Subject: Wafer stage for our inspection tools

Hello,

We build optical inspection tools for semiconductor fabs. We need a floor-standing XY, Z and theta wafer motion stage, with its drives and controls, to go under our measuring optics. We expect to take 25 a year.

It carries one wafer at a time, 200 mm (0.725 mm thick) or 300 mm (0.775 mm thick). Every point must come under a fixed lens, so X and Y each need 300 mm of travel. Typical work is a 25 mm step once a second, day and night, at 20 m/s² and up to 1.5 m/s, settled within 200 ms. We need a position error under 2 µm and jitter under 30 nm. Focus takes 4 mm of height. Theta turns endlessly, at up to 250 rpm.

Our robot serves wafer planes 1,050 to 1,250 mm above the floor. Its blade is 3.5 mm thick and needs the wafer lifted 6 mm clear.

Our optics bridge (100 kg, centred) bolts to the two long sides of the stage's base, 880 mm apart. Each side takes M8 screws on a 100 x 50 mm grid, ten along and three high, with the middle row 285 mm below the wafer. Neither floor vibration nor the stage's own recoil may disturb it.

The footprint is at most 1,500 x 1,000 mm and the mass 1,600 kg. The stage travels by road, assembled but without the bridge. The room is ISO class 3, at 20 to 24 °C. We have 230 V at 16 A and vacuum at -70 kPa, but no compressed air. Our enclosure guards the motion, and its door contacts must stop the stage. The electrical equipment follows IEC 60204-1.

The builder is a precision machinery firm with machining, grinding, sheet metal, welding, printing and assembly shops, and with regular suppliers for castings, mouldings, forgings, extrusions, coatings, electronics and catalogue parts.

Regards

---

**What one step a second demands**

I expect 66 kg to move in X and 19 kg in Y; both are estimates until weighed. At 20 m/s² that takes 1,320 N and 380 N. A 25 mm step lasts 2 × √(0.025/20) = 0.071 s, all of it speeding up or braking. At one step a second the motors' rms load is √0.071 = 0.27 of the peak, or 350 N and 101 N.

The other load cases are a run into the end stops at the drives' full 2 m/s, and the road. For the road I take 1 g sideways.

**Thrust level with the moving mass**

Two tables stacked on each other are the usual answer. They lose because each 10 mm between thrust and centre of gravity costs about 1,470 N × 0.01 m = 15 N·m of pitching at every step. I nest the axes instead. An X gantry straddles the base on rails 740 mm apart, and the Y carriage runs inside it on rails seated only 8 mm lower.

Air bearings would be smoother, but there is no compressed air. I use preloaded size 15 profile rails, all below the wafer. Their grease is the price.

A ball screw of 20 mm lead would turn at 4,500 rpm for 1.5 m/s. Iron-core linear motors pull on their rails and cog, which works against 30 nm. So each axis gets two ironless linear motors. X gives 2 × 23 N/A × 32 A = 1,470 N peak and 440 N continuous; Y gives 430 N and 112 N. An X coil blade with its film is 7.7 mm thick in a 9 mm magnet gap, so 0.65 mm is free on each side.

**A light gantry that may grow**

Steel would weigh nearly three times as much as aluminium, so gantry and carriage are 6061. A gantry milled in one piece would hide its Y rail seats under the top flanges. I split each side into a flat bed, which carries rail and magnets (one also the scale), and a trussed wall with a flange. Two end beams close the frame.

The gantry grows 740 × 0.000023 = 0.017 mm per kelvin between the X rails. The Y scale's middle moves half of that, over the 2 µm allowed; the controller corrects it by a probe on the front beam, and the error left must be worked out. Laminate barriers keep the motors' finned sinks off the gantry. The front end beam holds its rail saddles on upright leaves 1.2 mm thick, which give 0.1 mm in Y. The rear beam alone sets the gantry's place and squareness.

**Two lifts round one spindle**

The robot needs the wafer off its support. One lift could sink the chuck past fixed pins, but it would need at least 6 mm for loading on top of the 4 mm for focus, with 7 kg on it. I separate the jobs. A light ring raises three pins by 15 mm, and a fine slide moves the chuck by 5 mm. The pins stand on a 180 mm circle, inside a 200 mm wafer.

Three springs carry the fine slide. Each has a rate of 70,000 × 2⁴ / (8 × 43.5³ × 3) = 0.57 N/mm and is pressed in by 42 mm, so together they lift 71 N, or 7 kg. The voice coils then only move and hold position.

Theta is a frameless torque motor on a crossed roller bearing. A slip ring and a rotary union let it turn endlessly. The union seals three vacuum lines with a 0.02 mm gap instead of lips: it leaks a little, but nothing rubs.

The chuck is anodised aluminium, 310 mm across, with nine vacuum rings 4 mm wide. At -70 kPa they hold 2π × 723 × 4 mm² × 0.07 N/mm² = 1,270 N. The inner six lie under a 200 mm wafer.

**Floor and recoil**

The base is granite, 1,020 x 880 x 170 mm. A cast iron bed would need a pattern for 25 a year. Stone is sawn, milled and lapped, and the bridge's threads are bonded in. It weighs 0.131 m³ × 2,900 = 380 kg, which the mass limit allows.

With the bridge about 870 kg floats, an estimate. Four spring isolators of 180 N/mm give √(720,000/870)/2π = 4.6 Hz. Each carries 2.1 kN, and 0.1 kN more with the gantry at its end, against a rating of 2.5 kN.

Springs alone fail: X thrust would push the deck 1,470/720 = 2.0 mm, and its locks leave 1.5 mm. Ten voice coils therefore answer the recoil in all six directions, led by the stage's commands and six vibration sensors. For the road, four screw jacks clamp the deck, at 770 × 9.81/4 = 1.9 kN each. Screws also hold gantry and carriage.

**Electrics in the stand**

The stand is a weldment on four 150 mm hollow legs, with the electrics between them; only the main switch and the stop button stand on a bracket outside. The supplies total 2,200 W, or about 11 A with losses. Door contacts, stop button and motor thermistors act on a safety relay: the drives brake, then lose torque 0.3 s later. The main switch sits above 600 mm. Flat bonded cable bands feed the moving axes and can be changed without soldering.

**Making 25 a year**

This volume pays for no moulds or dies except simple ones for the coils' resin, which is cast under vacuum. Plates are laser-cut or milled, and round parts turned. Gantry parts are milled. The Y beds get their rail and magnet seats in one set-up, which asks for seats that open to one side. The X beams are steel, relieved between roughing and finishing, then ground. Bearing rings are hardened and ground.

Profile rails, scales, read heads, drives, supplies, isolators, voice coils, buffers, the slip ring and valves are bought.

**Order of assembly**

1. Level the stand; fit ducts and electrics.
2. Build the lower deck, bolt it down and lay the stand's harnesses. Lower the upper deck on to it, then the granite.
3. Push the X beams against the granite's lapped edges; fit rails, scales and magnets.
4. Build the gantry round the carriage on the bench, lower it beside its place and slide it on to its blocks. Add the sinks with their motors.
5. Lower the finished Z-theta module through the gantry's window; fit the chuck.
6. Fit stop towers and X buffers, test, unlock and map.

**Check against the brief**

- Travel: met, 424 mm in X and 330 mm in Y between buffers, for 300 mm.
- Acceleration: 22 m/s² in both axes on the estimated masses; to be tested. The duty takes 350 N of 440 N in X and 101 N of 112 N in Y, without friction; Y's mass must be weighed before release.
- Speed: the drives are rated for 2 m/s; to be tested.
- Day and night: 31.5 million steps a year; the life of rails and cable bands is still to be calculated.
- Settling, position error and jitter: to be tested.
- Focus: met, 5 mm for 4 mm.
- Theta: endless; rated for 300 rpm, to be tested.
- Wafer sizes: met, pins and six vacuum rings lie within 196 mm. Holding at -70 kPa: to be tested, because the union leaks.
- Wafer plane: met, 1,124 mm, and 1,129 mm at the top of focus, within 1,050 to 1,250 mm.
- Wafer lift: met, 7 mm for 6 mm, but only with focus at its bottom.
- Bridge pattern: met, M8 at 100 x 50 mm, the middle row 1,124 − 839 = 285 mm down. Its load: with both axes at their ends an isolator carries 2.26 kN of 2.5 kN, too close on estimated masses; weigh the deck, and fit stronger isolators if need be. Isolation from floor and recoil: to be tested.
- Footprint: met, 1,270 x 892 mm of 1,500 x 1,000 mm, and about 1,320 mm long when the cable loop stands out at the end of X.
- Mass: met, 1,300 kg estimated, of 1,600 kg.
- Road transport, cleanliness, accuracy from 20 to 24 °C, door stop and IEC 60204-1: to be tested.
- Supply: about 11 A of 16 A, to be tested. No compressed air is used: met.

These weak spots stay open:

- The X recoil coils peak at 1,500 N, barely above the thrust. Cap X's current or fit larger coils.
- A Y buffer takes (½ × 19 × 2² + 430 × 0.012)/2 = 22 J of its 25 J in a crash. Recalculate once weighed.
- The chuck passes only 2 mm above the gantry's flanges; sum the tolerances first.
- Only the controller keeps the pins down while theta turns. Theta shares its drive and torque-off line with the pins' motors, so it needs a drive of its own, with a pins-down switch in that drive's torque-off line.
- The motors rely on their fins. Water bores are there, but no hoses are laid. The coils' temperature decides, and needs a sum.

design.py (build123d, millimetres) builds the pieces and their assembly, and ends with product, the parts list, where each made piece names the folder of its shop programs. Its other words: bodies: what moves as one, the first standing still; joins: how the copies of a body hold; joints: a tree, each at 0 in the pose drawn; holds_by: the pair that keeps a setting, or hand, or load; stops: copies that meet at the end of a range; couples: gears, screws, belts and cables; springs: their two ends; order: each copy with the way it comes from, and how far; show: about six seconds of the product at work; planet: wheels on a carrier; yearly: how many are made in a year; spec: the ratings, loads, sizes and flows of such a product; drives: what moves each axis; tools: tool points with their payload; harnesses: wires and cables with their ends, holds and runs, cut to length. Part 1 of 10:

FILE: design.py
"""Five-axis wafer stage: X gantry, Y carriage, coarse Z, fine Z and theta, on an isolated granite."""

import math

from build123d import *


UP, DOWN, EAST, WEST, REAR, FRONT = (0, 0, 1), (0, 0, -1), (1, 0, 0), (-1, 0, 0), (0, 1, 0), (0, -1, 0)
CUT = Mode.SUBTRACT


def both(*values):
    return [side * v for v in values for side in (-1, 1)]


def row(count, pitch, middle=0):
    return [middle + (k - (count - 1) / 2) * pitch for k in range(count)]


def grid(*axes):
    xs, ys, zs = (a if isinstance(a, (list, tuple)) else [a] for a in axes)
    return [(x, y, z) for x in xs for y in ys for z in zs]


def circle(r, angles, z=0):
    return [(r * math.cos(math.radians(a)), r * math.sin(math.radians(a)), z) for a in angles]


def level(points, z):
    return [(p[0], p[1], z) for p in points]


def spread(places, points, z):
    """The points of one unit at each of its places, at height z."""
    return level([tuple((place * Pos(*p)).position) for place in places for p in points], z)


# Metric screws
PITCH = {3: 0.5, 4: 0.7, 5: 0.8, 6: 1, 8: 1.25, 10: 1.5, 12: 1.75, 16: 2, 20: 1.5, 24: 1.5, 25: 1.5}
CLEAR = {3: 3.4, 4: 4.5, 5: 5.5, 6: 6.6, 8: 9, 10: 11, 12: 13.5, 16: 17.5}
COUNTERSINK = {3: 6.72, 4: 8.96}  # for ISO 10642
HEAD = {3: 5.5, 4: 7, 5: 8.5, 6: 10, 8: 13, 10: 16, 12: 18}
KEY = {3: 2.5, 4: 3, 5: 4, 6: 5, 8: 6, 10: 8, 12: 10}
COUNTERBORE = {3: 6, 4: 8, 5: 10, 6: 11, 8: 15, 10: 18}
SUNK = {3: 3.2, 4: 4.5, 5: 5}  # depth of a counterbore
EDGE_BREAK = 0.5  # chamfer on the open edges of the heavy pieces
SIDES, ACROSS, FLATS_UP, HANGING = [Rot(0, 0, 0), Rot(0, 0, 180)], Rot(0, 0, -90), Rot(0, 0, 30), Rot(0, 90, 0)

# Feet and stand
FOOT_T, LEVELLER_H, LEVELLER_FLANGE, WEDGE_NOSE, WEDGE_Z, ANCHOR_D = 20, 43, 3, 105, 14, 14
FOOT_CORNERS = [(107, 59), (17, 101), (-21, 101), (-63, 59)]  # of one half
FOOT_SCREWS, ANCHORS = grid((-53, 97), both(51), 0), grid(-2, both(86), FOOT_T)
LEG_X, LEG_Y, LEG_W, LEG_WALL, LEG_R, LEG_H, PLUG_T = 415, 345, 150, 8, 12, 505, 20
LEG_Z = FOOT_T + LEVELLER_H
LEG_HOLE_X, LEG_HOLE_ROWS, LEG_MIDDLE_HOLES = both(50), row(3, 226, 251), (227, 353)
LEG_WINDOW, LEG_WINDOW_Z, PLUG_PLAY = (100, 45, 4.5), 68, 0.4
CORNERS = [side * Pos(LEG_X, y, 0) for side in SIDES for y in both(LEG_Y)]
LENGTH, WIDTH, PLATE_T, PLATE_CORNER = 1020, 880, 20, 5
LIFTING_EYES = grid(both(300), both(250), 0)  # M12
STAND_TOP_Z = LEG_Z + LEG_H
BAY_X, BAY_Y = LEG_X - LEG_W / 2, LEG_Y - LEG_W / 2
SHELF_Z, SHELF_T, SHELF_X, SHELF_Y, SHELF_HORN_X, SHELF_WAIST = 107, 8, 482, 408, 295, (190, 226)
WALL_Z = SHELF_Z + SHELF_T
WALL_H, WALL_T = STAND_TOP_Z - WALL_Z, 8
CROSS_X, FRONT_WEB_Y, REAR_WEB_Y, WEB_FROM = 381, -213, 222, -320  # outer faces; the webs stop short at one end
OPENING_Y, OPENING_H = -113, 149  # in the end plate
PORTAL_Y, LINTEL_H = 219, 70
END_SPARES, WEB_SPARES = grid(73, (315, 391), 0) + grid(237, (288, 353), 0) + [(-151, 172, 0)], [(258, 137, 0)]  # M4 for the host's units: along the wall, height
PANEL_X, PANEL_Y, PANEL_W, PANEL_TOP, PANEL_TOE, PANEL_WAY, PANEL_BEND = -575, -103, 100, 925, 12, 48, 12  # the switches' bracket
LINTEL_Z, PANEL_EARTH = STAND_TOP_Z - LINTEL_H / 2, (WALL_T, -30, 60)
PARKED = {8: grid(-CROSS_X, (40, 80), LINTEL_Z), 4: grid(-CROSS_X, (120, 150), LINTEL_Z)}  # the transport screws of X and Y, while the stage works


def on_front(x, z):
    return Pos(x, FRONT_WEB_Y, z)


def on_rear(x, z):
    return Pos(x, REAR_WEB_Y, z) * Rot(0, 0, 180)


def on_end(y, z):
    return Pos(CROSS_X, y, z) * Rot(0, 0, 90)


def on_panel(z):
    return Pos(PANEL_X, PANEL_Y, z) * ACROSS


# Electrical units: width, depth, height, and the place of the middle of the lower back edge
FRONT_UNITS = {
    "Drive supply": (278, 127, 63.5, on_front(-161, 158.5)),
    "Logic supply": (247, 127, 63.5, on_front(207.5, 158.5)),
    "Terminal strip": (98, 27, 58, on_front(106, 228)),
    "X drive": (115, 159, 78, on_front(-38, 301)),
    "Y drive": (115, 159, 78, on_front(91, 301)),
    "Controller": (52, 165, 210, on_front(-178, 351)),
    "Module drive": (170, 60, 120, on_front(32, 400)),
}
END_UNITS = {
    "Mains box": (100, 60, 224, on_end(-180, 284)),
    "Mains filter": (45, 100, 135, on_end(-71, 278)),
    "Drive terminals": (77, 74, 55, on_end(119, 438)),
    "Logic terminals": (77, 74, 55, on_end(200.5, 438)),
}
REAR_UNITS = {
    "Isolation controller": (220, 110, 130, on_rear(-180, 400)),
    "Vacuum manifold": (110, 50, 70, on_rear(20, 420)),
    "Force amplifier": (180, 125, 245, on_rear(200, 300)),
    "Bus capacitor": (180, 125, 245, on_rear(-100, 130)),
    "Bus contactor": (80, 90, 120, on_rear(50, 240)),
    "Isolation supply": (247, 127, 63.5, on_rear(130, 145)),
    "Isolation store": (100, 125, 225, on_rear(-260, 130)),
}
PANEL_UNITS = {  # at the outer edge and over 600 high, to IEC 60204-1
    "Main switch": (80, 70, 110, on_panel(700)),
    "Stop button": (68, 55, 70, on_panel(845)),
}
UNITS = FRONT_UNITS | END_UNITS | REAR_UNITS | PANEL_UNITS
DRIVES = ("X drive", "Y drive", "Module drive")
# Plugs and wire ends: pitch, width beside the poles, height, and how far they stand out of their socket
HOUSINGS = {
    "pluggable 5.08": (5.08, 0, 15, 10), "pluggable 3.81": (3.81, 0.8, 11, 10), "Mini-Fit": (0, 5.4, 9.6, 11), "Micro-Fit": (0, 9.9, 6.9, 8), "JST GH": (1.25, 1.25, 4.2, 3.5),
    "JST SH": (1, 1, 2.8, 2.5), "RJ45": (0, 13.5, 13, 22), "D-sub": (0, 39.4, 15, 34), "M8": (0, 11, 11, 30), "M17": (0, 21, 21, 52), "push-pull": (0, 12, 12, 34), "C19": (0, 34, 27, 52),
    "ferrule": (6, 0, 10, 5), "fork": (11, 0, 0, 11), "ring": (0, 0, 0, 11), "solder": (2, 0, 0, 1), "fitting": (0, 8, 8, 0), "lead": (1, 0, 0, 0), "open": (0, 0, 0, 0),
}
# Sockets and push-in terminals on the backs of the units, as kind, x and z: they stand in windows, and are plugged from between the walls
DRIVE_PORTS = {"bus in": ("RJ45", -44, 62), "supply": ("pluggable 5.08 2", -12, 62), "control": ("pluggable 3.81 8", 16, 62), "bus out": ("RJ45", 44, 62),
               "motor 1": ("pluggable 5.08 6", -26, 16), "motor 2": ("pluggable 5.08 6", 26, 16)}
PORTS = {
    "X drive": DRIVE_PORTS, "Y drive": DRIVE_PORTS,
    "Module drive": {"bus in": ("RJ45", -26, 25), "bus out": ("RJ45", 15, 25), "control": ("pluggable 3.81 4", -42, 80), "motors": ("pluggable 5.08 8", -7, 80), "supply": ("pluggable 5.08 2", 28, 80)},
    "Controller": {"control": ("pluggable 3.81 10", 0, 120), "link": ("RJ45", 0, 88), "slip ring": ("D-sub 15", 0, 44), "probe": ("M8 4", 0, 14)},
    "Terminal strip": {"poles": ("ferrule 12", 0, 46)},
    "Mains box": {"earth": ("ferrule 1", -6, 97), "line": ("ferrule 3", 24, 97), "load": ("ferrule 9", 14, 127), "relay": ("pluggable 3.81 8", 14, 172), "drives": ("pluggable 3.81 12", 14, 198)},
    "Mains filter": {"load": ("ferrule 3", 0, 50), "line": ("ferrule 3", 0, 85)},
    "Drive terminals": {"poles": ("ferrule 8", 0, 27.5)},
    "Logic terminals": {"ways": ("pluggable 3.81 8", -28, 27.5), "supply": ("ferrule 4", -14, 27.5)},
    "Isolation controller": {"supply": ("pluggable 5.08 2", 86, 65), "link": ("RJ45", 62, 65), "command": ("D-sub 15", 40, 14), "coils": ("pluggable 5.08 8", -30, 65)}
    | {f"sensor {k}": ("M8 6", x, 14) for k, x in enumerate(row(6, 20, -50), 1)},
    "Force amplifier": {"coils": ("pluggable 5.08 12", 50, 125), "command": ("D-sub 15", -18, 125), "supply": ("ferrule 2", -60, 125)},
    "Vacuum manifold": {f"{zone} zone": ("fitting", x, 14) for zone, x in zip(("inner", "middle", "outer"), row(3, 20, 20))} | {"valves": ("pluggable 3.81 6", -35, 14)},
}
UPRIGHT, CORNER_SCREW_X = ("Logic terminals",), 5  # in the corner by the rear web the rows of poles stand upright, and the screws make way
SOCKET_WALL, SOCKET_MOUTH, WINDOW_ROOM, WINDOW_CORNER, WINDOW_WEB = 1.5, 1.5, 3.5, 3, 6
# Grommeted holes for what is wired outside the walls, as x and z of each unit. Those of the switches lead into the entry in their backs
WIRE_HOLE, GROMMET_RIM, WIRE_HOLES = 24, 1.5, {
    "Drive supply": [(178, 43)], "Logic supply": [(-163, 22)], "Controller": [(-40, 85), (0, -96)],
    "Bus capacitor": [(-50, 259)], "Bus contactor": [(-24, 134)], "Isolation supply": [(0, 77.5)], "Isolation store": [(30, 239)], "Main switch": [(0, 55)], "Stop button": [(0, 35)],
}
TERMINALS, TERMINAL_Y, ENTRY_D, CHAMBER_Y = (28, 16, 28), -32, 22, (-3, -24)  # a terminal block in line with the hole; a switch's entry and terminal chamber
BARRIER_WAYS, BARRIER_L, BARRIER_DROP, SUPPLY_BLOCK = row(9, 11), 14, 24, (8, 71, 16, -85.5, 26)  # the drive supply's screw terminals; size, y and z of the logic supply's
SERVICE_SOCKET, STRIP_POLES = (0, -140, -9), grid(row(11, 8), -FRONT_UNITS["Terminal strip"][1], 46)
INLET, GLAND_M, GLAND_L, GLAND_WAYS = (34.5, 27.5, 18), 20, 22, {"mains": (8.5, -3), "stop": (4.4, 5)}  # IEC 60320 C20; bore and place of each way in a gland's seal
PLUG_JACKS = both(16.65)  # D-sub shell A
OUTLETS = {"Plug": (Vector(0, -45, -13), Vector(0, -0.6, -0.8), 32), "Bus plug": (Vector(0, -36, 12), Vector(0, -0.8, 0.6), 23)}  # root, way and length
PLUGS = {"Plug": [Pos(x, -UNITS["Controller"][1], 185) for x in both(9)], "Bus plug": [Pos(x, -88, 0) * Rot(90, 0, 0) for x in both(9)]}  # on the controller
CONTROLLER_HOLDER = (-UNITS["Controller"][0] / 2, -125, WIRE_HOLES["Controller"][0][1])  # on its far side
BOARD_T, SPACER_H, BOARD_EDGE = 1.6, 6, 4.5
BOARDS = {"Encoder board": (85, 60, [(-65.5, 458), (22.5, 458)]), "Interlock board": (42, 57, [(105, 383.5)])}  # width, height, y and z of the middles
CHANNELS, HEADER_H = row(3, 14.5, -4.5), 4.2
SOCKETS = {  # upright JST GH on the back of each board, in the order of their references: poles, x, y
    "Encoder board": {"supply": (2, -0.5, 17)} | {f"{name} {k}": (10, x, y) for k, y in enumerate(CHANNELS, 1) for name, x in zip(("head", "controller"), both(24))},
    "Interlock board": {"supply": (2, -9, 16), "stop": (5, -9, 8.5), "switch": (3, -9, -13), "X coils": (4, -9, -4), "Y coils": (4, 9, -4), "relay": (7, 9, 8.5), "controller": (6, 9, -13), "doors": (8, 9, 16)},
}
BOARD_WINDOWS = {"Encoder board": (68, 45, 4, (0, -1)), "Interlock board": (36, 37, 4, (0, 1))}  # in the end plate, hidden by the boards
# Earth points, each for one ring terminal and masked against the coat: y and z behind the mains box, x and z on the rear web, and under the carrier plate
END_EARTHS, WEB_EARTH = {"stand": (-186, 300), "gantry feed": (-150, 335), "carriage feed": (-150, 305)}, (-56, 445)
DECK_EARTHS, LUG_T, EARTH_SCREW_L, LOCK_WASHER = [(0, 48, 0), *grid(-485, both(385), 0)], 1, 8, (11, 0.7)
# A tie goes through two holes in a web, round the bridge between them: x and z of each
WEB_TIE_D, WEB_TIE_SPAN, SUPPLY_TIE_Z = 9, 20, (400, 250)
SUPPLY_COLUMNS = {"Drive supply": {"mains": -120, "output": -100}, "Logic supply": {"mains": 200, "output": 180}, "Isolation supply": {"mains": 140, "output": 120}}
BUS_TIE = (-140, 335)
WEB_TIES = {"Front": [(x, z) for name in ("Drive supply", "Logic supply") for x in SUPPLY_COLUMNS[name].values() for z in SUPPLY_TIE_Z] + [BUS_TIE],
            "Rear": [(x, 280) for x in SUPPLY_COLUMNS["Isolation supply"].values()]}
FEED_MOUNTS = grid(row(4, 150, -20), PANEL_Y, 0)  # under the stand's top, for the unfiltered mains cable
PANEL_TIE = (WALL_T, 25, 220)  # on the switches' bracket, between its two boxes
KNOB_D, KNOB_SEAT, BUTTON_D, BUTTON_STROKE = 22, 12, 22, 5  # stems of the switch's knob and the stop button

# Slotted wiring ducts inside the three walls, mitred at the corners
TRUNK_W, TRUNK_T, TRUNK_Z, TRUNK_ENDS, TRUNK_SLOT, TRUNK_PITCH = 60, 2, 536, (260, 315), 10, 20
TRUNK_SCREWS, COVER_T, COVER_LIP, COVER_BARB = grid(both(130), TRUNK_T, 0), 1.5, 7.5, 0.5
INSIDE_X, INSIDE_FRONT, INSIDE_REAR = CROSS_X - WALL_T, FRONT_WEB_Y + WALL_T, REAR_WEB_Y - WALL_T
TRUNKS = {  # place, with x along the wall and y out of it, and span
    "Front": (Pos(0, INSIDE_FRONT, TRUNK_Z), (-TRUNK_ENDS[0], INSIDE_X - 1)),
    "End": (Pos(INSIDE_X, 0, TRUNK_Z) * Rot(0, 0, 90), (INSIDE_FRONT + 1, INSIDE_REAR - 1)),
    "Rear": (Pos(0, INSIDE_REAR, TRUNK_Z) * Rot(0, 0, 180), (1 - INSIDE_X, TRUNK_ENDS[1])),
}
BROKEN_OUT = {"Front": (-230, -210, -130, -110, 30, 130, 170, 190, 290), "End": (-90, 50, 90, 110), "Rear": (-290, -150, -50, 30, 50, 70, 110, 130, 150, 250, 290)}  # lower fingers that make way for thick branches, at the product's x or y


def unit_screws(name):
    w, _, h, _ = UNITS[name]
    if w < 80 or h > w:
        return grid(CORNER_SCREW_X * (name in UPRIGHT), 0, row(2, min(h - 20, 80), h / 2))
    return grid(both(w / 4), 0, h / 2) if w < 200 else grid(both(w / 2 - 30), 0, row(2, min(h - 24, 60), h / 2))


def wire_holes(name):
    return [(x, 0, z) for x, z in WIRE_HOLES.get(name, [])]


def family(kind):
    return next(name for name in HOUSINGS if kind.startswith(name))


def housing_size(kind):
    pitch, beside, height, _ = HOUSINGS[family(kind)]
    return (pitch * int(kind.split()[-1]) if pitch else 0) + beside, height


def port_faces(name):
    """Kind, x, z, width and height of each socket on a unit's back."""
    return [(kind, x, z, *housing_size(kind)[::-1 if name in UPRIGHT else 1]) for kind, x, z in PORTS.get(name, {}).values()]


def port_windows(name):
    """Spans in x and z: one window for all sockets that lie in a row."""
    windows = []
    for _, x, z, w, h in sorted(port_faces(name), key=lambda face: face[2] - face[4] / 2):
        xs, zs = row(2, w + 2 * WINDOW_ROOM, x), row(2, h + 2 * WINDOW_ROOM, z)
        if windows and zs[0] < windows[-1][1][1] + WINDOW_WEB:
            xs, zs = ([min(a + b), max(a + b)] for a, b in zip((xs, zs), windows.pop()))
        windows.append((xs, zs))
    return windows


def unit_front(name):
    return 0, -UNITS[name][1], UNITS[name][2] / 2


def board_screws(name):
    w, h, _ = BOARDS[name]
    return grid(both(w / 2 - BOARD_EDGE), both(h / 2 - BOARD_EDGE), BOARD_T)


def trunk_face(wall):
    """The span of a duct between its mitres."""
    start, end = TRUNKS[wall][1]
    return start + (wall != "Front") * TRUNK_W, end - (wall != "Rear") * TRUNK_W


def trunk_slots(wall):
    start, end = trunk_face(wall)
    return [x for x in row(41, TRUNK_PITCH) if start + TRUNK_SLOT < x < end - TRUNK_SLOT]


# Isolation deck
BASE_Z = STAND_TOP_Z + PLATE_T
DECK_Z, DECK_GAP = BASE_Z + PLATE_T, 126
CARRIER_Z = DECK_Z + DECK_GAP
BASE_SCREWS = grid(row(5, 240), both(412), 0) + grid(both(480), row(3, 206), 0)
PANEL_SCREWS = [(x, y, z) for x, y, z in BASE_SCREWS if x < -LEG_X and abs(y - PANEL_Y) < LEG_W]
DUCT, DUCT_D, DECK_DUCT = (140, 175, 0), 50, (0, 0, 0)  # cable ways through the plates
ISOLATORS = grid(both(311), both(381), 0)
ISOLATOR_D, ISOLATOR_H, CUP_D, CUP_H, CUP_WALL, CUP_NECK, CUP_NECK_D = 76, 106, 100, 83, 6, 11, 70
SPINDLE_D, SOLE_D, SOLE_H = 20, 26, 3  # of an isolator, under its cup
PILOT_D, PILOT_H, PILOT_SEAT, PILOT_PLAY = 20, 2, 2.5, 0.2  # spigots of the isolators
CUP_M, CUP_STUD, CUP_SEAT, SPINDLE_FLATS = 24, 10, -8, 17  # a cup screws into the carrier plate
ACCESS_D = {6: 14, 8: 18}  # holes through which screws of the deck come out downward
ACTUATOR_W, ACTUATOR_L, ACTUATOR_H, BLADE_T, BLADE_BEVEL = 76, 150, 107, 16, 3
POLE_GAP, POLE_BACK, POLE_Z, POLE_SLIT = 22, 25, 28, 2
ACTUATORS = [side * Pos(x, (ACTUATOR_L - WIDTH) / 2, 0) for side in SIDES for x in both(408)]
LONG_ACTUATORS, LONG_ACTUATOR_L = [side * Pos(0, 100, 0) * Rot(0, 0, 90) for side in SIDES], 300  # these push along x, those at the corners along y
ACTUATOR_SCREWS, BLADE_SCREWS, BLADE_FLANGE = [(-31.5, -30, 0), (31.5, 30, 0)], [(-15, -35, 0), (15, 35, 0)], (44, 90, 3)  # turned from within the gap
LIFTERS, LIFTER_D, LIFTER_H, LIFTER_COIL_D, LIFTER_COIL_H = grid(both(280), both(160), 0), 120, 100, 96, 90  # upright voice coils
LIFTER_FLANGE, LIFTER_SCREWS, EAR_T = (30, 160, 8), grid(0, both(70), 0), 6
GUARDS = [side * p for side in SIDES for p in (Pos(38, -377, 0), Pos(-38, -377, 0) * Rot(0, 0, 180), Pos(443, -161, 0) * Rot(0, 0, 90))]
GUARD_L, GUARD_W, GUARD_H, GUARD_T, LATTICE, DIAMOND = 200, 126, 107, 2, 31, 13
LATTICE_FROM, LATTICE_ROWS, GUARD_EDGE = (35, -26), 5, ((22, -GUARD_H, 20), (122, -76, 60), (GUARD_L, -16))
WIDE_SENSORS = [side * p for side in SIDES for p in (Pos(136, -381, 0), Pos(443, -67, 0) * Rot(0, 0, 90))]
NARROW_SENSORS = [side * Pos(-145, -381, 0) for side in SIDES]
SENSOR_W, NARROW_W, SENSOR_H, SENSOR_LID = 106, 78, 85, 39
SENSOR_SCREWS = grid(0, both(20), -110)  # up through the sensor
GUARD_SLOTS, GUARD_SLOT = [(100.5, y, 0) for _, y, _ in SENSOR_SCREWS], (20, 15)  # one pair for the screws of all three sensors
LOCK_W, LOCK_BEVEL, LOCK_POST_H, LOCK_BLOCK_H, LOCK_CROSS_W, LOCK_CROSS_H, FLOAT = 55, 4, 75, 35, 28, 16, 1.5
LOCKS = [side * Pos((LENGTH - LOCK_W) / 2, y, 0) for side in SIDES for y in both(340)]
JACK_D, JACK_H, JACK_BEVEL = 33, DECK_GAP - LOCK_POST_H - LOCK_BLOCK_H - FLOAT, 2
LOCK_SCREWS, JACK_M, JACK_SHANK, JACK_NECK, JACK_RELIEF, JACK_NOSE, JACK_BORE = grid(0, both(11), 0), 24, 21, 21.6, 3, 2, 16.5
STUD_D, STUD_L, STUD_M, STUD_THREAD, STUD_HEAD_D, STUD_HEAD_H = 16, 60, 12, 18, 24, 11  # ISO 7379
LOCK_LIP, LOCK_SLOT, T_SLOT_W, T_SLOT_H = 10, STUD_D + 2 * FLOAT, 32, STUD_HEAD_H + 2 * FLOAT  # for a DIN 851 cutter
STUD_SEAT = LOCK_POST_H + JACK_H + 2 * FLOAT + LOCK_LIP - STUD_L
# The deck's cables hang from tie mounts under the carrier plate, those of the coils apart from those of the sensors: x, y and the heading of each
COIL_LANE, SENSOR_LANE, MOUNT_M, MOUNT_STUD, MOUNT_H = 10, -22, 5, 8, 7
COIL_MOUNTS = [(x, COIL_LANE, 0) for x in both(70, 190, 300)] + grid(both(362), both(160), 90)
SENSOR_MOUNTS = [(x, SENSOR_LANE, 0) for x in both(70, 260)] + grid(both(180), both(150), 90)
COIL_SOCKETS = {  # Mini-Fit 2: its place on the coil, and the way it faces
    "Actuator coil": ((0, ACTUATOR_L / 2, -10), REAR), "Long actuator coil": ((-BLADE_T / 2, 100, -10), WEST), "Lifter coil": (circle(LIFTER_COIL_D / 2, [60], -16)[0], circle(1, [60])[0]),
}
SENSOR_SOCKETS, SOCKET_H = {"Wide sensor": ((42, SENSOR_W / 2, -77), REAR), "Narrow sensor": ((-33, SENSOR_W / 2, -77), REAR)}, 3  # M8, toward the middle of the deck
TOMMY_ANGLES, TOMMY_Z, TOMMY_D, TOMMY_DEPTH = (45, 225), 6, 5, 5  # for a hook spanner with pin, DIN 1810 B

# Granite
GRANITE_Z, GRANITE_H, GRANITE_EDGE, INSERT_GAP = CARRIER_Z + PLATE_T, 170, 2, 0.1
GRANITE_TOP = GRANITE_Z + GRANITE_H
TROUGH, TROUGH_DEPTH = (142, 277), 80
TROUGH_Z = GRANITE_TOP - TROUGH_DEPTH
INSERT = {4: (8, 14), 8: (14, 22), 12: (16, 36)}  # thread: outside, length
SIDE_INSERTS = grid(row(10, 100), WIDTH / 2, row(3, 50, GRANITE_H / 2))
LIFT_INSERTS = grid(both(450), 0, GRANITE_H)
GRANITE_SCREWS = grid(both(470), both(250), 0)

# X axis
BEAM_Y, BEAM_W, BEAM_STEP, BEAM_H, UPRIGHT_W = 361, 70, 46, 104, 31
RAIL_W, RAIL_PITCH, RAIL_SEAT = 15, 60, 9.7  # size 15 profile rail
BLOCK_L, BLOCK_W, BLOCK_H = 60, 34, 24
BLOCK_SCREWS = grid(both(13), both(13), BLOCK_H)
X_RAIL_Y, X_RAIL_Z, X_RAIL_HOLES, X_BLOCK_X = 370, GRANITE_TOP + BEAM_H, row(17, RAIL_PITCH), 185
BEAM_SCREWS, BEAM_RAIL_Y, BEAM_BEVEL = grid(both(90, 270, 450), 42, 35), X_RAIL_Y - BEAM_Y, 1  # in the middle of the foot, under the tracks
BEAM_EDGES = [(BEAM_W, 0), (BEAM_W, BEAM_STEP), (UPRIGHT_W, BEAM_H), (0, BEAM_H)]  # y and z of the long edges that a hand meets
BEAM_EARTH = (LENGTH / 2, 50, 23)  # M6 in each end
TYPE_PLATE, TYPE_PLATE_AT, LABEL_T = (53, 27, 1), (475, -BEAM_Y - BEAM_W, GRANITE_TOP + 21), 0.3
DATUM_X, DATUM_W, DATUM_H = 456, 5, 3  # the edge that a rail is set against
BEAM_EYES = grid(both(300), (UPRIGHT_W + BEAM_W) / 2, BEAM_STEP)  # M8, under the tracks
X_TRACK_Y, X_TRACK_Z = BEAM_Y + UPRIGHT_W, GRANITE_TOP + BEAM_STEP
# Ironless motors: three coils span four poles. magnet and coil: along, thick, high; strip: so many magnets come bonded in a row
X_MOTOR = dict(pole=28.5, poles=16, width=38, height=100, plate=7, foot=22, magnet=(26, 8, 70), strip=2, ties=row(16, 28.5), tie=3,
               coils=12, coil=(36, 7.5, 84), eye=8, head=(500, 22, 22), lift=3, fins=13, m=4, bolts=row(10, 38), wire=0.8, lead_hole=1, board=19.2)
Y_MOTOR = dict(pole=21, poles=26, width=28, height=78, plate=5.5, foot=16, magnet=(19, 5, 52), strip=13, ties=row(7, 84), tie=4,
               coils=6, coil=(26, 6.5, 68), eye=6, head=(190, 16, 22), lift=2, fins=7, m=3, bolts=both(28, 70), wire=0.63, lead_hole=0.9, board=19.2)
TIE_Z, COIL_TOP, BOLT_Z, TRACK_GAP = 6, 9, 14, 0.4
STRIP_T, STRIP_FINS, STRIP_FIN_T, STRIP_PITCH = 4, 4, 1.5, 5.5
BLADE_RIM, BOARD_RIM, BOARD_PLAY, LEAD_DAM = 3, 3, 0.15, 2  # resin under the coils; the spine's wall beside their board
MAGNET_SEAT, MAGNET_PLAY, MAGNET_SEAT_R, SPACER_BACK = 0.5, 0.1, 4.5, 3  # a shallow seat locates each pair or row of magnets
SKIN_T = 0.1  # insulating film round a blade
LINER_T, CROWN_SEAT, UNDER_BOARD, LEAD_WAY, PROBE_WAY, RESIN_KEY = 0.5, 11, 2, 2.5, 4, 6  # a spine's insulating liners, grooves and holes
PHASE_BOARD_T, COIL_LEADS, THERMISTOR_T, THERMISTOR_WIRE, THERMISTOR_HOLE = 0.8, both(5), 2, 0.65, 0.9
X_TRACK_X = both(X_MOTOR["pole"] * X_MOTOR["poles"] / 2)
X_TRACK_SCREWS, X_TRACK_SCREW_Z = row(8, 2 * X_MOTOR["pole"]), 12
X_JIG_HOLES, JIG_PIN_D = grid(both(223), 0, X_TRACK_SCREW_Z), 3  # for the pins of the closing jig
Y_JIG_HOLES, JIG_M = grid(row(4, 168), 0, 21), 6  # the jig is screwed to the plate, and lets it down level against the magnets' pull
SCALE_Z, SCALE_TABS = 994, row(7, 145)
SCALE_SCREWS = grid(SCALE_TABS, -2, -13)
SCALE_SLOT = 5.4  # the middle screw fixes the scale; the others stand in slots, which take up pitch errors and growth
TOWER_Y, TOWER_Z, TOWER_W, TOWER_T, TOWER_H, TOWER_NECK = 325, 784, 76, 75, 271, 40
TOWER_SHOULDER, TOWER_CHIN, TOWER_THROAT, TOWER_CROWN, TOWER_NAPE = 138, 229, 28, 42, 234
TOWER_WINDOW, TOWER_WINDOW_Z, TOWER_EYE = (40, 44, 6.5), 66, ((21, 139, 6), (7.5, 206, 6))
TOWER_SUNK, TOWER_THREAD, TOWER_BORE, TOWER_BLEND = 8.5, 38, 28, 100
TOWER_SCREWS = grid(TOWER_T, row(3, 28), (9, 33.5, 99, 124))
TOWERS = [side * Pos(LENGTH / 2, y, TOWER_Z) for side in SIDES for y in both(TOWER_Y)]
THRUST_Z, X_TRAVEL = 1035, 212
X_BUFFER, Y_BUFFER, CAP_H = (25, 33, 150), (20, 20, 76), 8  # thread, and both ends of the body from the face of the cap

# Gantry
GANTRY_X, GANTRY_Z, GANTRY_H, FLANGE_T, TRUSS_T = 238, 972, 143, 8, 10
UNDER_FLANGE = GANTRY_H - FLANGE_T
WINDOW_X, WINDOW_Y, WINDOW_R, END_T, CROWN_X = 142, 310, 20, 38, 112
CROWN_RELIEF = 0.3  # a flange stays clear of the end beams' crowns, so that in x the truss bears with its wall alone
FLANGE_EDGE = CROWN_X + CROWN_RELIEF - GANTRY_X
TRUSS_PITCH, TRUSS_BAYS, TRUSS_LOW, TRUSS_HIGH, TRUSS_HALF, TRUSS_R, TRUSS_LAND = 119, 5, 26.5, 118, 44, 6, 0.5
TRUSS_END_WINDOW, TRUSS_NODE, FLANGE_HOLES = ((254, TRUSS_HIGH), (295, TRUSS_HIGH), (295, 32)), 3, grid((-76, -36), both(100, 300), GANTRY_H)
CORBEL_X, CORBEL_W, CORBEL_H = 178, 12, 15  # on an end beam, under the innermost screw of the flange
TRUSS_TOP_SCREWS = grid(row(7, 16, 174), 341, 0) + grid(118, (317, 329), 0) + grid(CORBEL_X, row(3, 12, 317), 0)  # at each corner
TRUSS_FOOT_SCREWS = grid(0, [-30, 0, 150] + both(60, 120, 180, 210, 240, 270, 304), 5)
TRUSS_END_SCREWS, TRUSS_PIN_HOLES, TRUSS_PIN_D = grid(0, both(304), (61, 115)), grid(0, both(304), (31, 86)), 3
NOTICE, NOTICE_AT = (48, 78, 1), (-55, 200, GANTRY_H)  # a plate on each flange warns of the magnets
BED_X, BED_W, BED_T, PEDESTAL_W, PEDESTAL_H = GANTRY_X - TRUSS_T, 78, 14, 20, 48
Y_RAIL_X, Y_RAIL_Z, Y_RAIL_L, Y_RAIL_HOLES, Y_BLOCK_Y = 172, GANTRY_Z + PEDESTAL_H, 580, row(10, RAIL_PITCH), 64
BED_END_SCREWS = [(Y_RAIL_X, 12), (Y_RAIL_X, 34), (198, 7)]  # x, z
BED_DOWELS, BED_DOWEL_D, BED_DOWEL_L = [(157, 7), (211, 7)], 5, 20  # x, z
Y_TRACK_X, Y_TRACK_Z, Y_TRACK_SCREWS = 198, GANTRY_Z + BED_T, both(63, 210)
Y_MOTOR_X, X_MOTOR_Y = Y_TRACK_X + Y_MOTOR["width"] / 2, X_TRACK_Y + X_MOTOR["width"] / 2
X_HEAD_Z, Y_HEAD_Z = (z + m["height"] + m["lift"] for z, m in ((X_TRACK_Z, X_MOTOR), (Y_TRACK_Z, Y_MOTOR)))
SADDLE_Z, SADDLE_T, SADDLE_X, SADDLE_Y, MID_SADDLE_W, SADDLE_SUNK = X_RAIL_Z + BLOCK_H, 14, 166, 389, 24, 7
SADDLE_DATUM, BARRIER_T, BARRIER = X_RAIL_Y - BLOCK_W / 2 - WINDOW_Y, 5, (20, 38, 2)
END_WINDOW, END_WINDOW_X, END_WINDOW_Z, BED_SUNK = (118, 106, 14), 75, 67, 8
OVERRUN_W, OVERRUN_DEPTH = 282, 12  # the cable bridge runs into this recess as the Y buffers give
CHEEK_W, CHEEK_L, CHEEK_Z = 14, 12, 45  # the truss's wall is screwed to it
LIFTING_BAR_X, LIFTING_BAR_PITCH = 95, 22
SINK_Y, SINK_Z, SINK_L, SINK_BODY, SINK_DECK, SINK_H = 349, SADDLE_Z + SADDLE_T + BARRIER_T, 504, 24, 28, 44
FINS, FIN_T, FIN_PITCH, SINK_PAD = 12, 2.6, 7.6, (48, 35)
SINK_PADS, SINK_SCREW_Y, WATER_Y, WATER_Z, WATER_D, PORT_L = row(3, 214), (8, 32), (17, 43), 8, 5, 8
SINK_CLIP_Z = 19  # M3 in each end, for a clip on the cooling tubes
END_POCKET_X, END_POCKET_Z, END_POCKET_H, END_POCKET_R = 192, 85, 66, 8
LEAF_T, SLIT, SLIT_REACH, END_POCKET_FLOOR = 1.2, 2, 48, 8  # thermal flexure
LEAVES = [(-END_POCKET_X, 36), (0, 28), (END_POCKET_X, 36)]  # middle and width of the pocket behind each
READER_X, READER_Y, READER_Z = 30, 14, (12, 38)  # pocket of the X read heads' interface
X_READER, X_READER_SCREWS = (34, 8.5, 14), grid(both(9), END_T, SCALE_Z - GANTRY_Z)  # in the middle of each end beam
INTERFACE_FACE, INTERFACE_WING = BEAM_Y - WINDOW_Y - 4.5, (-45, END_T + 0.5)  # a wing in the gap beside the beam carries its sockets
READER_PLATE_T, READER_PLATE, READER_PLATE_AT = 3, (28, 50, 3), (22, 25)
READER_PLATE_SCREWS, READER_SCREWS = grid(0, (13, 31), (5, 45)), grid(0, 22, (21, 29))
Y_TRAVEL, Y_BUFFER_X, Y_BUFFER_Z = 165, 156, 1069
Y_BUFFER_HOLES = grid(both(Y_BUFFER_X), 0, Y_BUFFER_Z - GANTRY_Z)
LEAD_HOLDERS = [(GANTRY_X, -328, 1094), (SINK_L / 2, -362, 1092)]
PROBE, PROBE_Y, PROBE_Z, PROBE_HOLDER_Y = (6, 10, 5), -332, 1061, -318  # temperature probe on the flexure beam
Y_SCALE_Z, Y_SCALE_H, Y_SCALE_T, Y_SCALE_LEDGE = 1008, 12, 1.5, 1
BED_EARTH = (-20, 105, 0)
# For transport two M8 through the eyes of the -x towers draw the gantry on to its buffers, and two M4 with sleeves clamp the carriage to the flanges
X_TRANSPORT, Y_TRANSPORT = (GANTRY_X, TOWER_Y - WINDOW_Y, 13), FLANGE_HOLES[0]

# Flat cable bands: cables and tubes lie side by side in a white silicone jacket
BAND_Y, BAND_W, BAND_PITCH, BAND_SQUEEZE, BAND_PLAY = 216, 45, 51, 0.3, 0.4
X_BANDS = dict(zip(("power", "signals"), row(2, BAND_PITCH, BAND_Y)))
BAND_T = 6  # thick enough for the motor leads and tubes in their jacket
BRACKET_Y, BRACKET_T, BRACKET_FROM, BRACKET_SCREWS = (-250, BAND_Y), 14, -48, grid(-42, both(30), 0)
BRACKET_BEVEL, BRACKET_SLOT, BRACKET_SLOT_X, TIE_HOLES, TIE_HOLE_D, TIE_HOLE_Z = (12, 8), (11, 76, 3), -4, row(3, 30), 4.5, -5
BAR_X, BAR_W, BAR_L, BAR_T, BAR_SCREWS, FIXED_BAR_X = 251, 22, 122, 8, grid(6, row(3, 54), 0), 265
BAND_Z, BAND_LANDING = GANTRY_Z - BRACKET_T - BAND_T / 2, TROUGH_Z + BAND_T / 2
BAND_PATH, BAND_L = [(481, BAND_LANDING), (535, 884), (535, 956), (417, 1005), (290, BAND_Z)], 615  # x, z; its length between the clamps
LIP_T, LIP_REACH, LIP_DROP = 1.5, 26, 13
TRAY_X, TRAY_FLANGE, TRAY_H, TRAY_T, TRAY_L = 178, 22, 41, 1.5, 600
TRAY_SCREWS, TRAY_SLOT, TRAY_SLOT_Z, EDGE_GUARD = grid(both(191), both(180), 0), (100, 22, 8), 951.5, (1, 3)  # the guard's lining and the width of its lips
# Ties go through pairs of slots in the tray's floor and in its +x wall
TIE_SLOT, TIE_SPAN = (5, 2.5, 1), 7
FLOOR_TIES = {"power": grid(158, (130, 55), 0), "signals": grid(140, (180, 55), 0)}
WALL_LANES, WALL_TIES = {"motor": 957, "probe": 943}, {"motor": (100, -105, -270), "probe": (130, 10, -105, -270)}
# Holders on the gantry: under its rear end beam and the tray's flange, and on the +x bed; clips for the X motors' plugs
HOLDER_T, HOLDER_H, LEAD_RUN_Y, LEAD_RISE_Y = 2, 5, 324, 297
BEAM_HOLDER, TRAY_HOLDER = (-85, LEAD_RUN_Y, GANTRY_Z), (TRAY_X + TRAY_FLANGE / 2, 280, GANTRY_Z - TRAY_T)
BED_HOLDERS = grid(Y_RAIL_X - PEDESTAL_W / 2 - Y_SCALE_LEDGE, row(4, 148, 18), SCALE_Z)
PLUG_CLIPS, PLUG_CLIP_BORE, PLUG_CLIP_H = [(TRAY_X, -10, WALL_LANES["motor"]), (40, LEAD_RUN_Y, GANTRY_Z)], 21.2, 13.5
Y_BAND_R, Y_BAND_STRAIGHT, Y_BAND_H, Y_BAND_T, Y_BAND_Z = 74, 145, 24, 4.3, 938
Y_BANDS = {"signals": 7, "module": 0, "motors": -7}  # one runs inside the other
# A clip's three slots are narrower than the bands and grip them; its lid keeps them in
CLIP_H, CLIP_X, CLIP_L, CLIP_Y, CLIP_BEVEL, CLIP_SCREWS = Y_BAND_H - BAND_SQUEEZE, (-18, 23), 28, 10, 0.5, grid(16, both(8), 0)
TRAY_CLIP_FLOOR, MOVING_CLIP_FLOOR, SIDE_SCREWS = Y_BAND_Z - (GANTRY_Z - TRAY_H + TRAY_T), 3, grid(CLIP_X[1], both(8), 9)
LID_T, LID_SCREWS = 2, grid(both(13.5), 0, 0)
CLIPS = [Pos(0, CLIP_Y, Y_BAND_Z) * side * Pos(Y_BAND_R, 0, 0) for side in SIDES]
ARM_X, ARM_T, ARM_Y, ARM_BLEND = -Y_BAND_R - CLIP_X[1], 10, (90, 122), 10  # it holds the moving clip under the module, from the carriage
ARM_SCREWS = grid(ARM_X - ARM_T / 2, (97, 114), 0)

# Y carriage
CARRIAGE_Z, CARRIAGE_T, WING_X, WING_Y, WELL_R = Y_RAIL_Z + BLOCK_H, 43, 196, 106, 115
LEDGE_X, LEDGE_Y, LEDGE_H, NOTCH_X, MIRROR_HOLES = 140, 122, 24, 50, grid(row(3, 27, -155), -WING_Y, 37)
FORCER_SEAT, Y_BLOCK_GRIP, WING_POCKET, WING_POCKET_X, WING_FLOOR = Y_MOTOR_X - Y_MOTOR["head"][1] / 2, 11, (60, 84, 9), 159, 6
Y_WATER = grid(both(121), WING_Y, 30)
SHAFTS, SHAFT_D = grid(both(106), both(72), 0), 20  # for the leads of forcers and read head
GROOVE_X, GROOVE_Y, GROOVE_W, MOTOR_LEAD_D = 150, 88, 5, 3.5  # from each forcer to a shaft

MODULE_SCREWS, Y_READER_SCREWS, CARRIAGE_EARTH = grid(both(132), both(90), 0), grid(-152, both(10), 0), (72, -102, -DATUM_H)
BELLY, BELLY_HOLDERS = CARRIAGE_Z - DATUM_H, [(112, -96), (-128, -35), (-128, 45)]  # for the Y motors' cables
# A plate hangs from the belly's front edge, outside the well, and the three bands' lines are tied to it: height and x of the ties of each
TIE_PLATE_T, TIE_PLATE_NECK, TIE_PLATE_FLANGE, TIE_PLATE_SCREWS = 2, (-76, -46), 16.5, grid((-69, -53), 11, 0)
TIE_PLATE_BEND, TIE_PLATE_EDGE = -2.5 * TIE_PLATE_T, [(-46, -6), (22, -6, 3), (22, -63, 5), (-36, -63, 8), (-76, -12, 8)]
PLATE_TIES = {"motors": (-15, (-56, 10)), "signals": (-35, (-42, 10)), "module": (-54, (-27, 10))}
BRIDGE_X, BRIDGE_L, BRIDGE_W, BRIDGE_H, BRIDGE_FLOOR, BRIDGE_WALL, BRIDGE_END = -57, 162, 18, 10, 4, 3, 12
BRIDGE_Z, BRIDGE_SCREWS = CARRIAGE_Z + LEDGE_H - BRIDGE_H, grid(both(75), -BRIDGE_W, BRIDGE_H / 2)
SWITCH_AT, SWITCH_SCREWS, BRIDGE_PLUGS = (-31, -BRIDGE_W / 2, 0), grid(both(7), 0, 0), grid(row(2, 32, 14), -BRIDGE_W / 2, 0)
SWITCH_PORTS, SWITCH_LEAD = grid(row(2, 6, 4.5), 0, -25), (-6.5, 0, -14)
BRIDGE_WAY, BRIDGE_WAY_D = (SHAFTS[0][0], -LEDGE_Y, LEDGE_H - BRIDGE_H / 2), 7.5  # from a shaft into the bridge
OUTLET_AT, OUTLET_WAY, OUTLET_L = (0, 0, -11), Vector(EAST).rotate(Axis.Y, 15).rotate(Axis.Z, -20), 26  # of each plug

# Z-theta module
FLOOR_Z, FLOOR_T, FLOOR_R, KEY_HOLE = 966, 8, 114, 9
POST_Z, TOP_Z, TOP_T, COLLAR_H, SPIGOT_H, SPIGOT_R, LEAD_IN = FLOOR_Z + FLOOR_T, CARRIAGE_Z + CARRIAGE_T, 8, 18, 13, WELL_R - 0.05, 1
TOP_X, TOP_Y, TOP_BORE, FLOOR_BORE = 139, 99, 201, 42
SLEEVE_L = GANTRY_Z + UNDER_FLANGE - TOP_Z  # between carriage and flange, for transport
SPIGOT_LAND, SPIGOT_RELIEF, HANDLE_HOLES = 3, 0.5, grid(both(130), both(72), 0)  # a short land can't wedge; M6 for two lifting handles
GUIDE_R, GUIDE_Z, COARSE_TRAVEL, FINE_TRAVEL = 87, 1045, 15, 5
FINE_GUIDES, COARSE_GUIDES = ([Rot(0, 0, a) * Pos(GUIDE_R, 0, 0) for a in angles] for angles in ((0, 180), (90, 270)))
GUIDES = FINE_GUIDES + COARSE_GUIDES
VEE_W, VEE_H, VEE_GAP, VEE_ROLLER, VEE_HOLE_X, VEE_PITCH = 9, 8, 0.5, 3, 5.5, 25  # size 3 crossed roller rail
VEE_L, FINE_VEE_L = 2 * VEE_PITCH, 3 * VEE_PITCH
COARSE_RAIL_Z, FINE_RAIL_Z = GUIDE_Z - COARSE_TRAVEL / 2, GUIDE_Z - VEE_PITCH / 2
RUN_OUT_X, RUN_OUT_W = 2.3, 1
VEE_ROLLERS, FINE_ROLLERS, ROLLER_PITCH, VEE_CAGE, CAGE_END = 11, 19, 3.3, (0.6, 7), 1.1
CAGE_ROLLER = Plane(origin=(0, 0, 0), z_dir=(1, -1, 0)).location
POST_W, POST_BACK, POST_SCREWS, LUG_Y, STOP_Y, STOP_D, STOP_DEPTH = 32, 25, grid(19.5, both(10), 0), 15, 10, 4, 6
POST_DOWEL, POST_DOWEL_D, POST_DOWEL_L = (19.5, 0, 0), 4, 16
FINE_STOP_Z, FINE_STOP_D, FINE_STOP_DEPTH, PAD_H, STOP_R = 1022.5, 6, 8, 4, 2  # a pad lies in each end of the fine slide's slots
Z_READER_SCREWS = grid(17, 0, both(5.5))
FINE_MOTORS, COARSE_MOTORS, DASHPOT = circle(45, (90, 210, 330)), circle(90, (45, 225)), circle(90, [150])
FINE_CASE_H, COARSE_CASE_H, LEAD_ANGLE, LEAD_Z, LEAD_D = 32, 62, 302, 1043, 10
# All lines of the module end in a plate that stays within the well: two sockets and three tube couplers. x runs outward from its face
SOCKET_PLACE, SOCKET_PLATE, SOCKET_SCREWS, SOCKET_M, COUPLER_M = Rot(0, 0, 313) * Pos(103, 0, POST_Z), (8, 58, 52), grid(-4, both(10), 0), 12, 10
MODULE_SOCKETS, COUPLERS, COUPLER_SPAN = {"Motor": (0, -12, 25), "Signal": (0, 12, 40)}, grid(0, row(3, 20), 8), (-18, 8)
SOCKET_SPAN, ELBOW_Z, ELBOW_L = (-11, 3), 18, 22
FLOOR_DUCTS = circle(76, [306])  # for the slip ring's lead, which travels between the two legs of the Y bands
# The module's wires are tied through pairs of holes: x, y and the wires' heading on the floor; y and z on the socket plate
TIE_HOLE, SOCKET_TIES = 3, {"stator": (-19, 45), "theta head": (-5, 45)}
MODULE_TIES = {"front": (18, -62, 135), "side": (73, -29, 90), "rear": (71, 24, 90), "heads": (80, -4, 90), "coarse head": (10, 78, 0), "slip ring": (36.5, -50, 126),
               "inner tube": (67, -19, 78), "middle tube": (-47, -50, 160)}
BUSH_L, BUSH_WAY, BUSH_WAYS, BUSH_PRESS = 10, 3, dict(zip(("theta head", "stator"), both(2.2))), 1.2  # it grips both leads in the fine slide's wall
FINE_GROOVES, FINE_GROOVE, FINE_TAGS = (0, 315, 225), (5, 4.5, 36), 13  # under each fine motor's spring, from its solder tags: heading; width, depth and reach
SLIDE_FLOOR_Z, SLIDE_FLOOR_TOP = 1014, 1020
UNION_Z, UNION_TOP, UNION_R, UNION_FLANGE_R, UNION_FLOAT, SPINDLE_R, SPOT_FACE = 978, 1031, 20, 29, 0.5, 12, (10, 1)
UNION_FLANGE_Z = SLIDE_FLOOR_TOP + 2  # it hangs clear of the floor
UNION_BEARINGS = {"Lower": (17, 19.9, 26, 5, 982), "Upper": (25, 28.8, 37, 7, 1024)}  # 6803 and 6805: bore, inner ring, outside, width, z
KEEPERS, KEEPER_D, KEEPER_L = circle(24.5, [0]), 4, 16
BEARING_PRESS, BEARING_PLAY = 0.01, 0.006  # journals k5, housing H6
WAVE_SPRING, CIRCLIP, CIRCLIP_GROOVE = (36.6, 33.6, 1.5), (19.6, 16.2, 1), 1.1  # outside, bore, height as fitted; the circlip to DIN 471
SLIDE_Z, SLIDE_R, SLIDE_BORE_R, SLIDE_RIM_H, LUG_FILLET, STATOR_Z, STATOR_D, STATOR_H = 1018, 70, 49, 2, 6.5, 1054, 105, 25
SLIP, GLUE, BEVEL = 0.02, 0.03, 0.5  # on the radius: play of a pilot, gap for glue; lead-in of turned pieces
ZONES, ZONE_Z, ZONE_R, ZONE_D = (30, 150, 270), (1008, 1001, 994), 7.5, 3  # angle and height of the three vacuum lines
ZONE_PORTS, OVERDRILL = ((20, 35, 50), (66, 81, 96), (110, 125, 140)), 2
RELIEF_W, RELIEF_RAMP, RELIEF_DEPTH = 1, 1.5, 0.3  # a ring at each port; at 0.7 bar they hold a 300 wafer with 1270 N
SLIDE_SCREWS, SLIP_SCREWS, SKIRT_R = circle(60, ZONES), circle(16.5, (90, 210, 330)), SLIDE_R + 0.5
THETA_READER, THETA_READER_SCREWS = Rot(0, 0, ZONES[0]), grid(41.5, both(4), 0)
RACE_R, RACE_Z, ROLLER_D, ROLLERS, INNER_H, OUTER_H, OUTER_R, HUB_R = 52, 1091, 8, 22, 20, 9.5, 68, 35
OUTER_SUNK, SEAT_R = 4, 0.5
SHIELD_R, SHIELD_T, SHIELD_GAP = 55.5, 1.5, 0.1  # a gap seal in each face keeps the grease in
NIPPLES, NIPPLE_D, NOZZLE_HOLE, GREASE_WAY = circle(62.5, [90]), 5, 9, (3, 0.4)  # the way runs in the split, to the root of the raceway
CAGE_T, CAGE_H, CAGE_WINDOW = 0.5, 15, (8.2, 11.3, 3.5)
RACE_ROOT = ROLLER_D / math.sqrt(2) - 0.002  # ground for preload
VEE_ROOT = VEE_ROLLER / math.sqrt(2) + 0.01  # the preload screws take up this play
INNER_SCREWS, OUTER_SCREWS = circle(41, range(0, 360, 60)), circle(62.5, range(0, 360, 60))
HUB_Z, SHAFT_R, SHOULDER_R, RING_SCALE_Z, ROTOR_Z, ROTOR_H, TABLE_R, TABLE_T = 979, 25, 30, 1040, 1058, 17, 84, 8
TABLE_Z = RACE_Z + INNER_H / 2
CHUCK_Z, CHUCK_BOSS, CHUCK_T, CHUCK_D = TABLE_Z + TABLE_T, 8, 7, 310  # wafer chuck 300
CHUCK_TOP = CHUCK_Z + CHUCK_BOSS + CHUCK_T
BOSS_R, TABLE_RIM_H, DOVETAIL_Z, DOVETAIL = 75, 7.5, 2.5, 2  # the chuck's boss pilots in the table's rim
CHUCK_SCREW_Z, CHUCK_SCREW_L, CHUCK_DOWELS = 4, 10, circle(60, [100])  # three cone points draw it down; the one dowel lets it seat one way only
# Spring pins in the hub meet flat pads in the chuck; each block lies in a pocket that is milled in one set-up with the dowel's hole
CONTACT_BLOCK, CONTACT_Y, CONTACT_PLAY, CONTACT_WAY, CONTACT_SCREWS = (9, 26, 2.5), 22, 0.1, 3, [(0, 30.5, 0)]
POLES, PIN_BLOCK_SEAT, PIN_BLOCK_H, PAD_BLOCK_SEAT, PAD_BLOCK_H = grid(row(2, 2.54), row(6, 2.54, 18), 0), 6, 5, 3.2, 3
RING_Z, RING_T, RING_R, LEG_ROOT, LEG_SEAT, LEG_SCREWS = 1078, 6, (82, 99), SLIDE_R + 2 - GUIDE_R, 1, grid(-8, (1, 10), 0)
PRESS, DOWEL_D, DOWEL_PLAY, DOWEL_SEAT = 0.02, 3, 0.05, 6  # a pressed pin's hole is reamed so much under
PINS, PIN_D, PIN_H, PIN_NECK, PIN_RELIEF, PIN_HOLE, PORT_D = circle(90, (90, 210, 330)), 4, 24, 2.3, 1, 5.5, 0.8
PIN_FOOT_R, PIN_FOOT_H, PIN_FLATS = 3, 5, 5
TIP_H, TIP_BORE, TIP_SEAT, TIP_PRESS = 8, 2.5, 5, 0.04
STEM_H, STEM_NECK, STEM_GROOVE = 4.5, 2.1, (PIN_H, PIN_H + PIN_RELIEF)  # the tip's mouth closes into this ring groove
SEAL_SEAT, SEAL_DEPTH, CROSS_D, HUB_BORE, GROOVE_R = 7.1, 1.15, 2.5, 6, SPINDLE_R - 1.5
FINE_SPRING = dict(wire=2, outer=45.5, active_coils=3, free_length=82, fitted_length=SLIDE_FLOOR_Z - POST_Z)  # three carry the fine slide
COARSE_SPRING = dict(wire=0.63, outer=10.6, active_coils=28, free_length=70, fitted_length=RING_Z - POST_Z - COARSE_CASE_H)  # two relieve the coarse slide, which still sinks without current


# Features, used inside BuildPart

def facing(point, way):
    return Plane(origin=point, z_dir=way).location


def block(x, y, z, mode=Mode.ADD):
    with Locations((sum(x) / 2, sum(y) / 2, sum(z) / 2)):
        Box(abs(x[1] - x[0]), abs(y[1] - y[0]), abs(z[1] - z[0]), mode=mode)


def blocks(points, size, mode=Mode.ADD):
    with Locations(*points):
        Box(*size, mode=mode)


def bosses(points, way, d, length, mode=Mode.ADD):
    with Locations(*[facing(p, way) for p in points]):
        Cylinder(d / 2, length, align=(Align.CENTER, Align.CENTER, Align.MIN), mode=mode)


def holes(points, way, d, depth):
    bosses(points, way, d, depth, CUT)


def tapped(points, way, m, depth):
    """Blind threads, drilled three pitches deeper."""
    holes(points, way, m, depth)
    holes(points, way, m - PITCH[m], depth + 3 * PITCH[m])


def cleared(points, way, m, depth, sunk=0):
    """Clearance holes, counterbored by sunk."""
    holes(points, way, CLEAR[m], depth)
    if sunk:
        holes(points, way, COUNTERBORE[m], sunk)


def reamed(points, way, d, depth):
    """Blind holes for dowels, drilled a little deeper."""
    holes(points, way, d, depth)
    holes(points, way, round(d - 0.2, 1), depth + OVERDRILL)


def outline(*corners):
    """A sketch through (u, v) or (u, v, radius)."""
    turn = sum(a[0] * b[1] - b[0] * a[1] for a, b in zip(corners, corners[1:] + corners[:1]))
    with BuildSketch() as s:
        Polygon(*[c[:2] for c in corners][::1 if turn > 0 else -1], align=None)
        for u, v, r in (c for c in corners if len(c) == 3):
            fillet(s.vertices().sort_by_distance((u, v, 0))[0], r)
    return s.sketch


def rounded(w, h, r, *middles):
    with BuildSketch() as s:
        with Locations(*(middles or [(0, 0)])):
            RectangleRounded(w, h, r)
    return s.sketch


def hexagon(across, middle=(0, 0)):
    with BuildSketch() as s:
        with Locations(middle):
            RegularPolygon(across / 2, 6, major_radius=False)
    return s.sketch


def mirrored(*corners):
    """The corners of one half, and their images across the v axis."""
    return (*corners, *[(-c[0], *c[1:]) for c in corners[::-1]])


def quartered(*corners):
    """The corners of one quarter, from the u axis to the v axis, and their images."""
    return mirrored(*[(c[0], -c[1], *c[2:]) for c in corners[::-1]], *corners)


def prism(sketch, axis, start, end, mode=Mode.ADD):
    """Extrudes along x (sketch in y, z), y (x, z) or z (x, y)."""
    plane, way = {"x": (Plane.YZ, EAST), "y": (Plane.XZ, REAR), "z": (Plane.XY, UP)}[axis]
    extrude(Pos(Vector(way) * start) * (plane * sketch), amount=end - start, dir=way, mode=mode)


def turned(*corners, mode=Mode.ADD):
    """Revolves (r, z) about z."""
    revolve(Plane.XZ * outline(*corners), Axis.Z, mode=mode)


# Standard parts

def make_screw(m, length):
    """ISO 4762."""
    with BuildPart() as p:
        turned((0, -length), (m / 2, -length), (m / 2, 0), (HEAD[m] / 2, 0), (HEAD[m] / 2, 0.9 * m), (HEAD[m] / 2 - 0.1 * m, m), (0, m))
        prism(hexagon(KEY[m]), "z", 0.45 * m, m, CUT)
    return p.part


def make_button_screw(m, length):
    """ISO 7380."""
    r, h = {3: 2.85, 4: 3.8, 6: 5.25}[m], 0.55 * m
    with BuildPart() as p:
        turned((0, -length), (m / 2, -length), (m / 2, 0), (r, 0), (r, 0.2 * h), (0.8 * r, 0.6 * h), (0.45 * r, h), (0, h))
        prism(hexagon(0.62 * m), "z", 0.3 * h, h, CUT)
    return p.part


def make_sunk_screw(m, length):
    """ISO 10642."""
    with BuildPart() as p:
        turned((0, -length), (m / 2, -length), (m / 2, -0.62 * m), (1.12 * m, 0), (0, 0))
        prism(hexagon(0.66 * m), "z", -0.45 * m, 0, CUT)
    return p.part
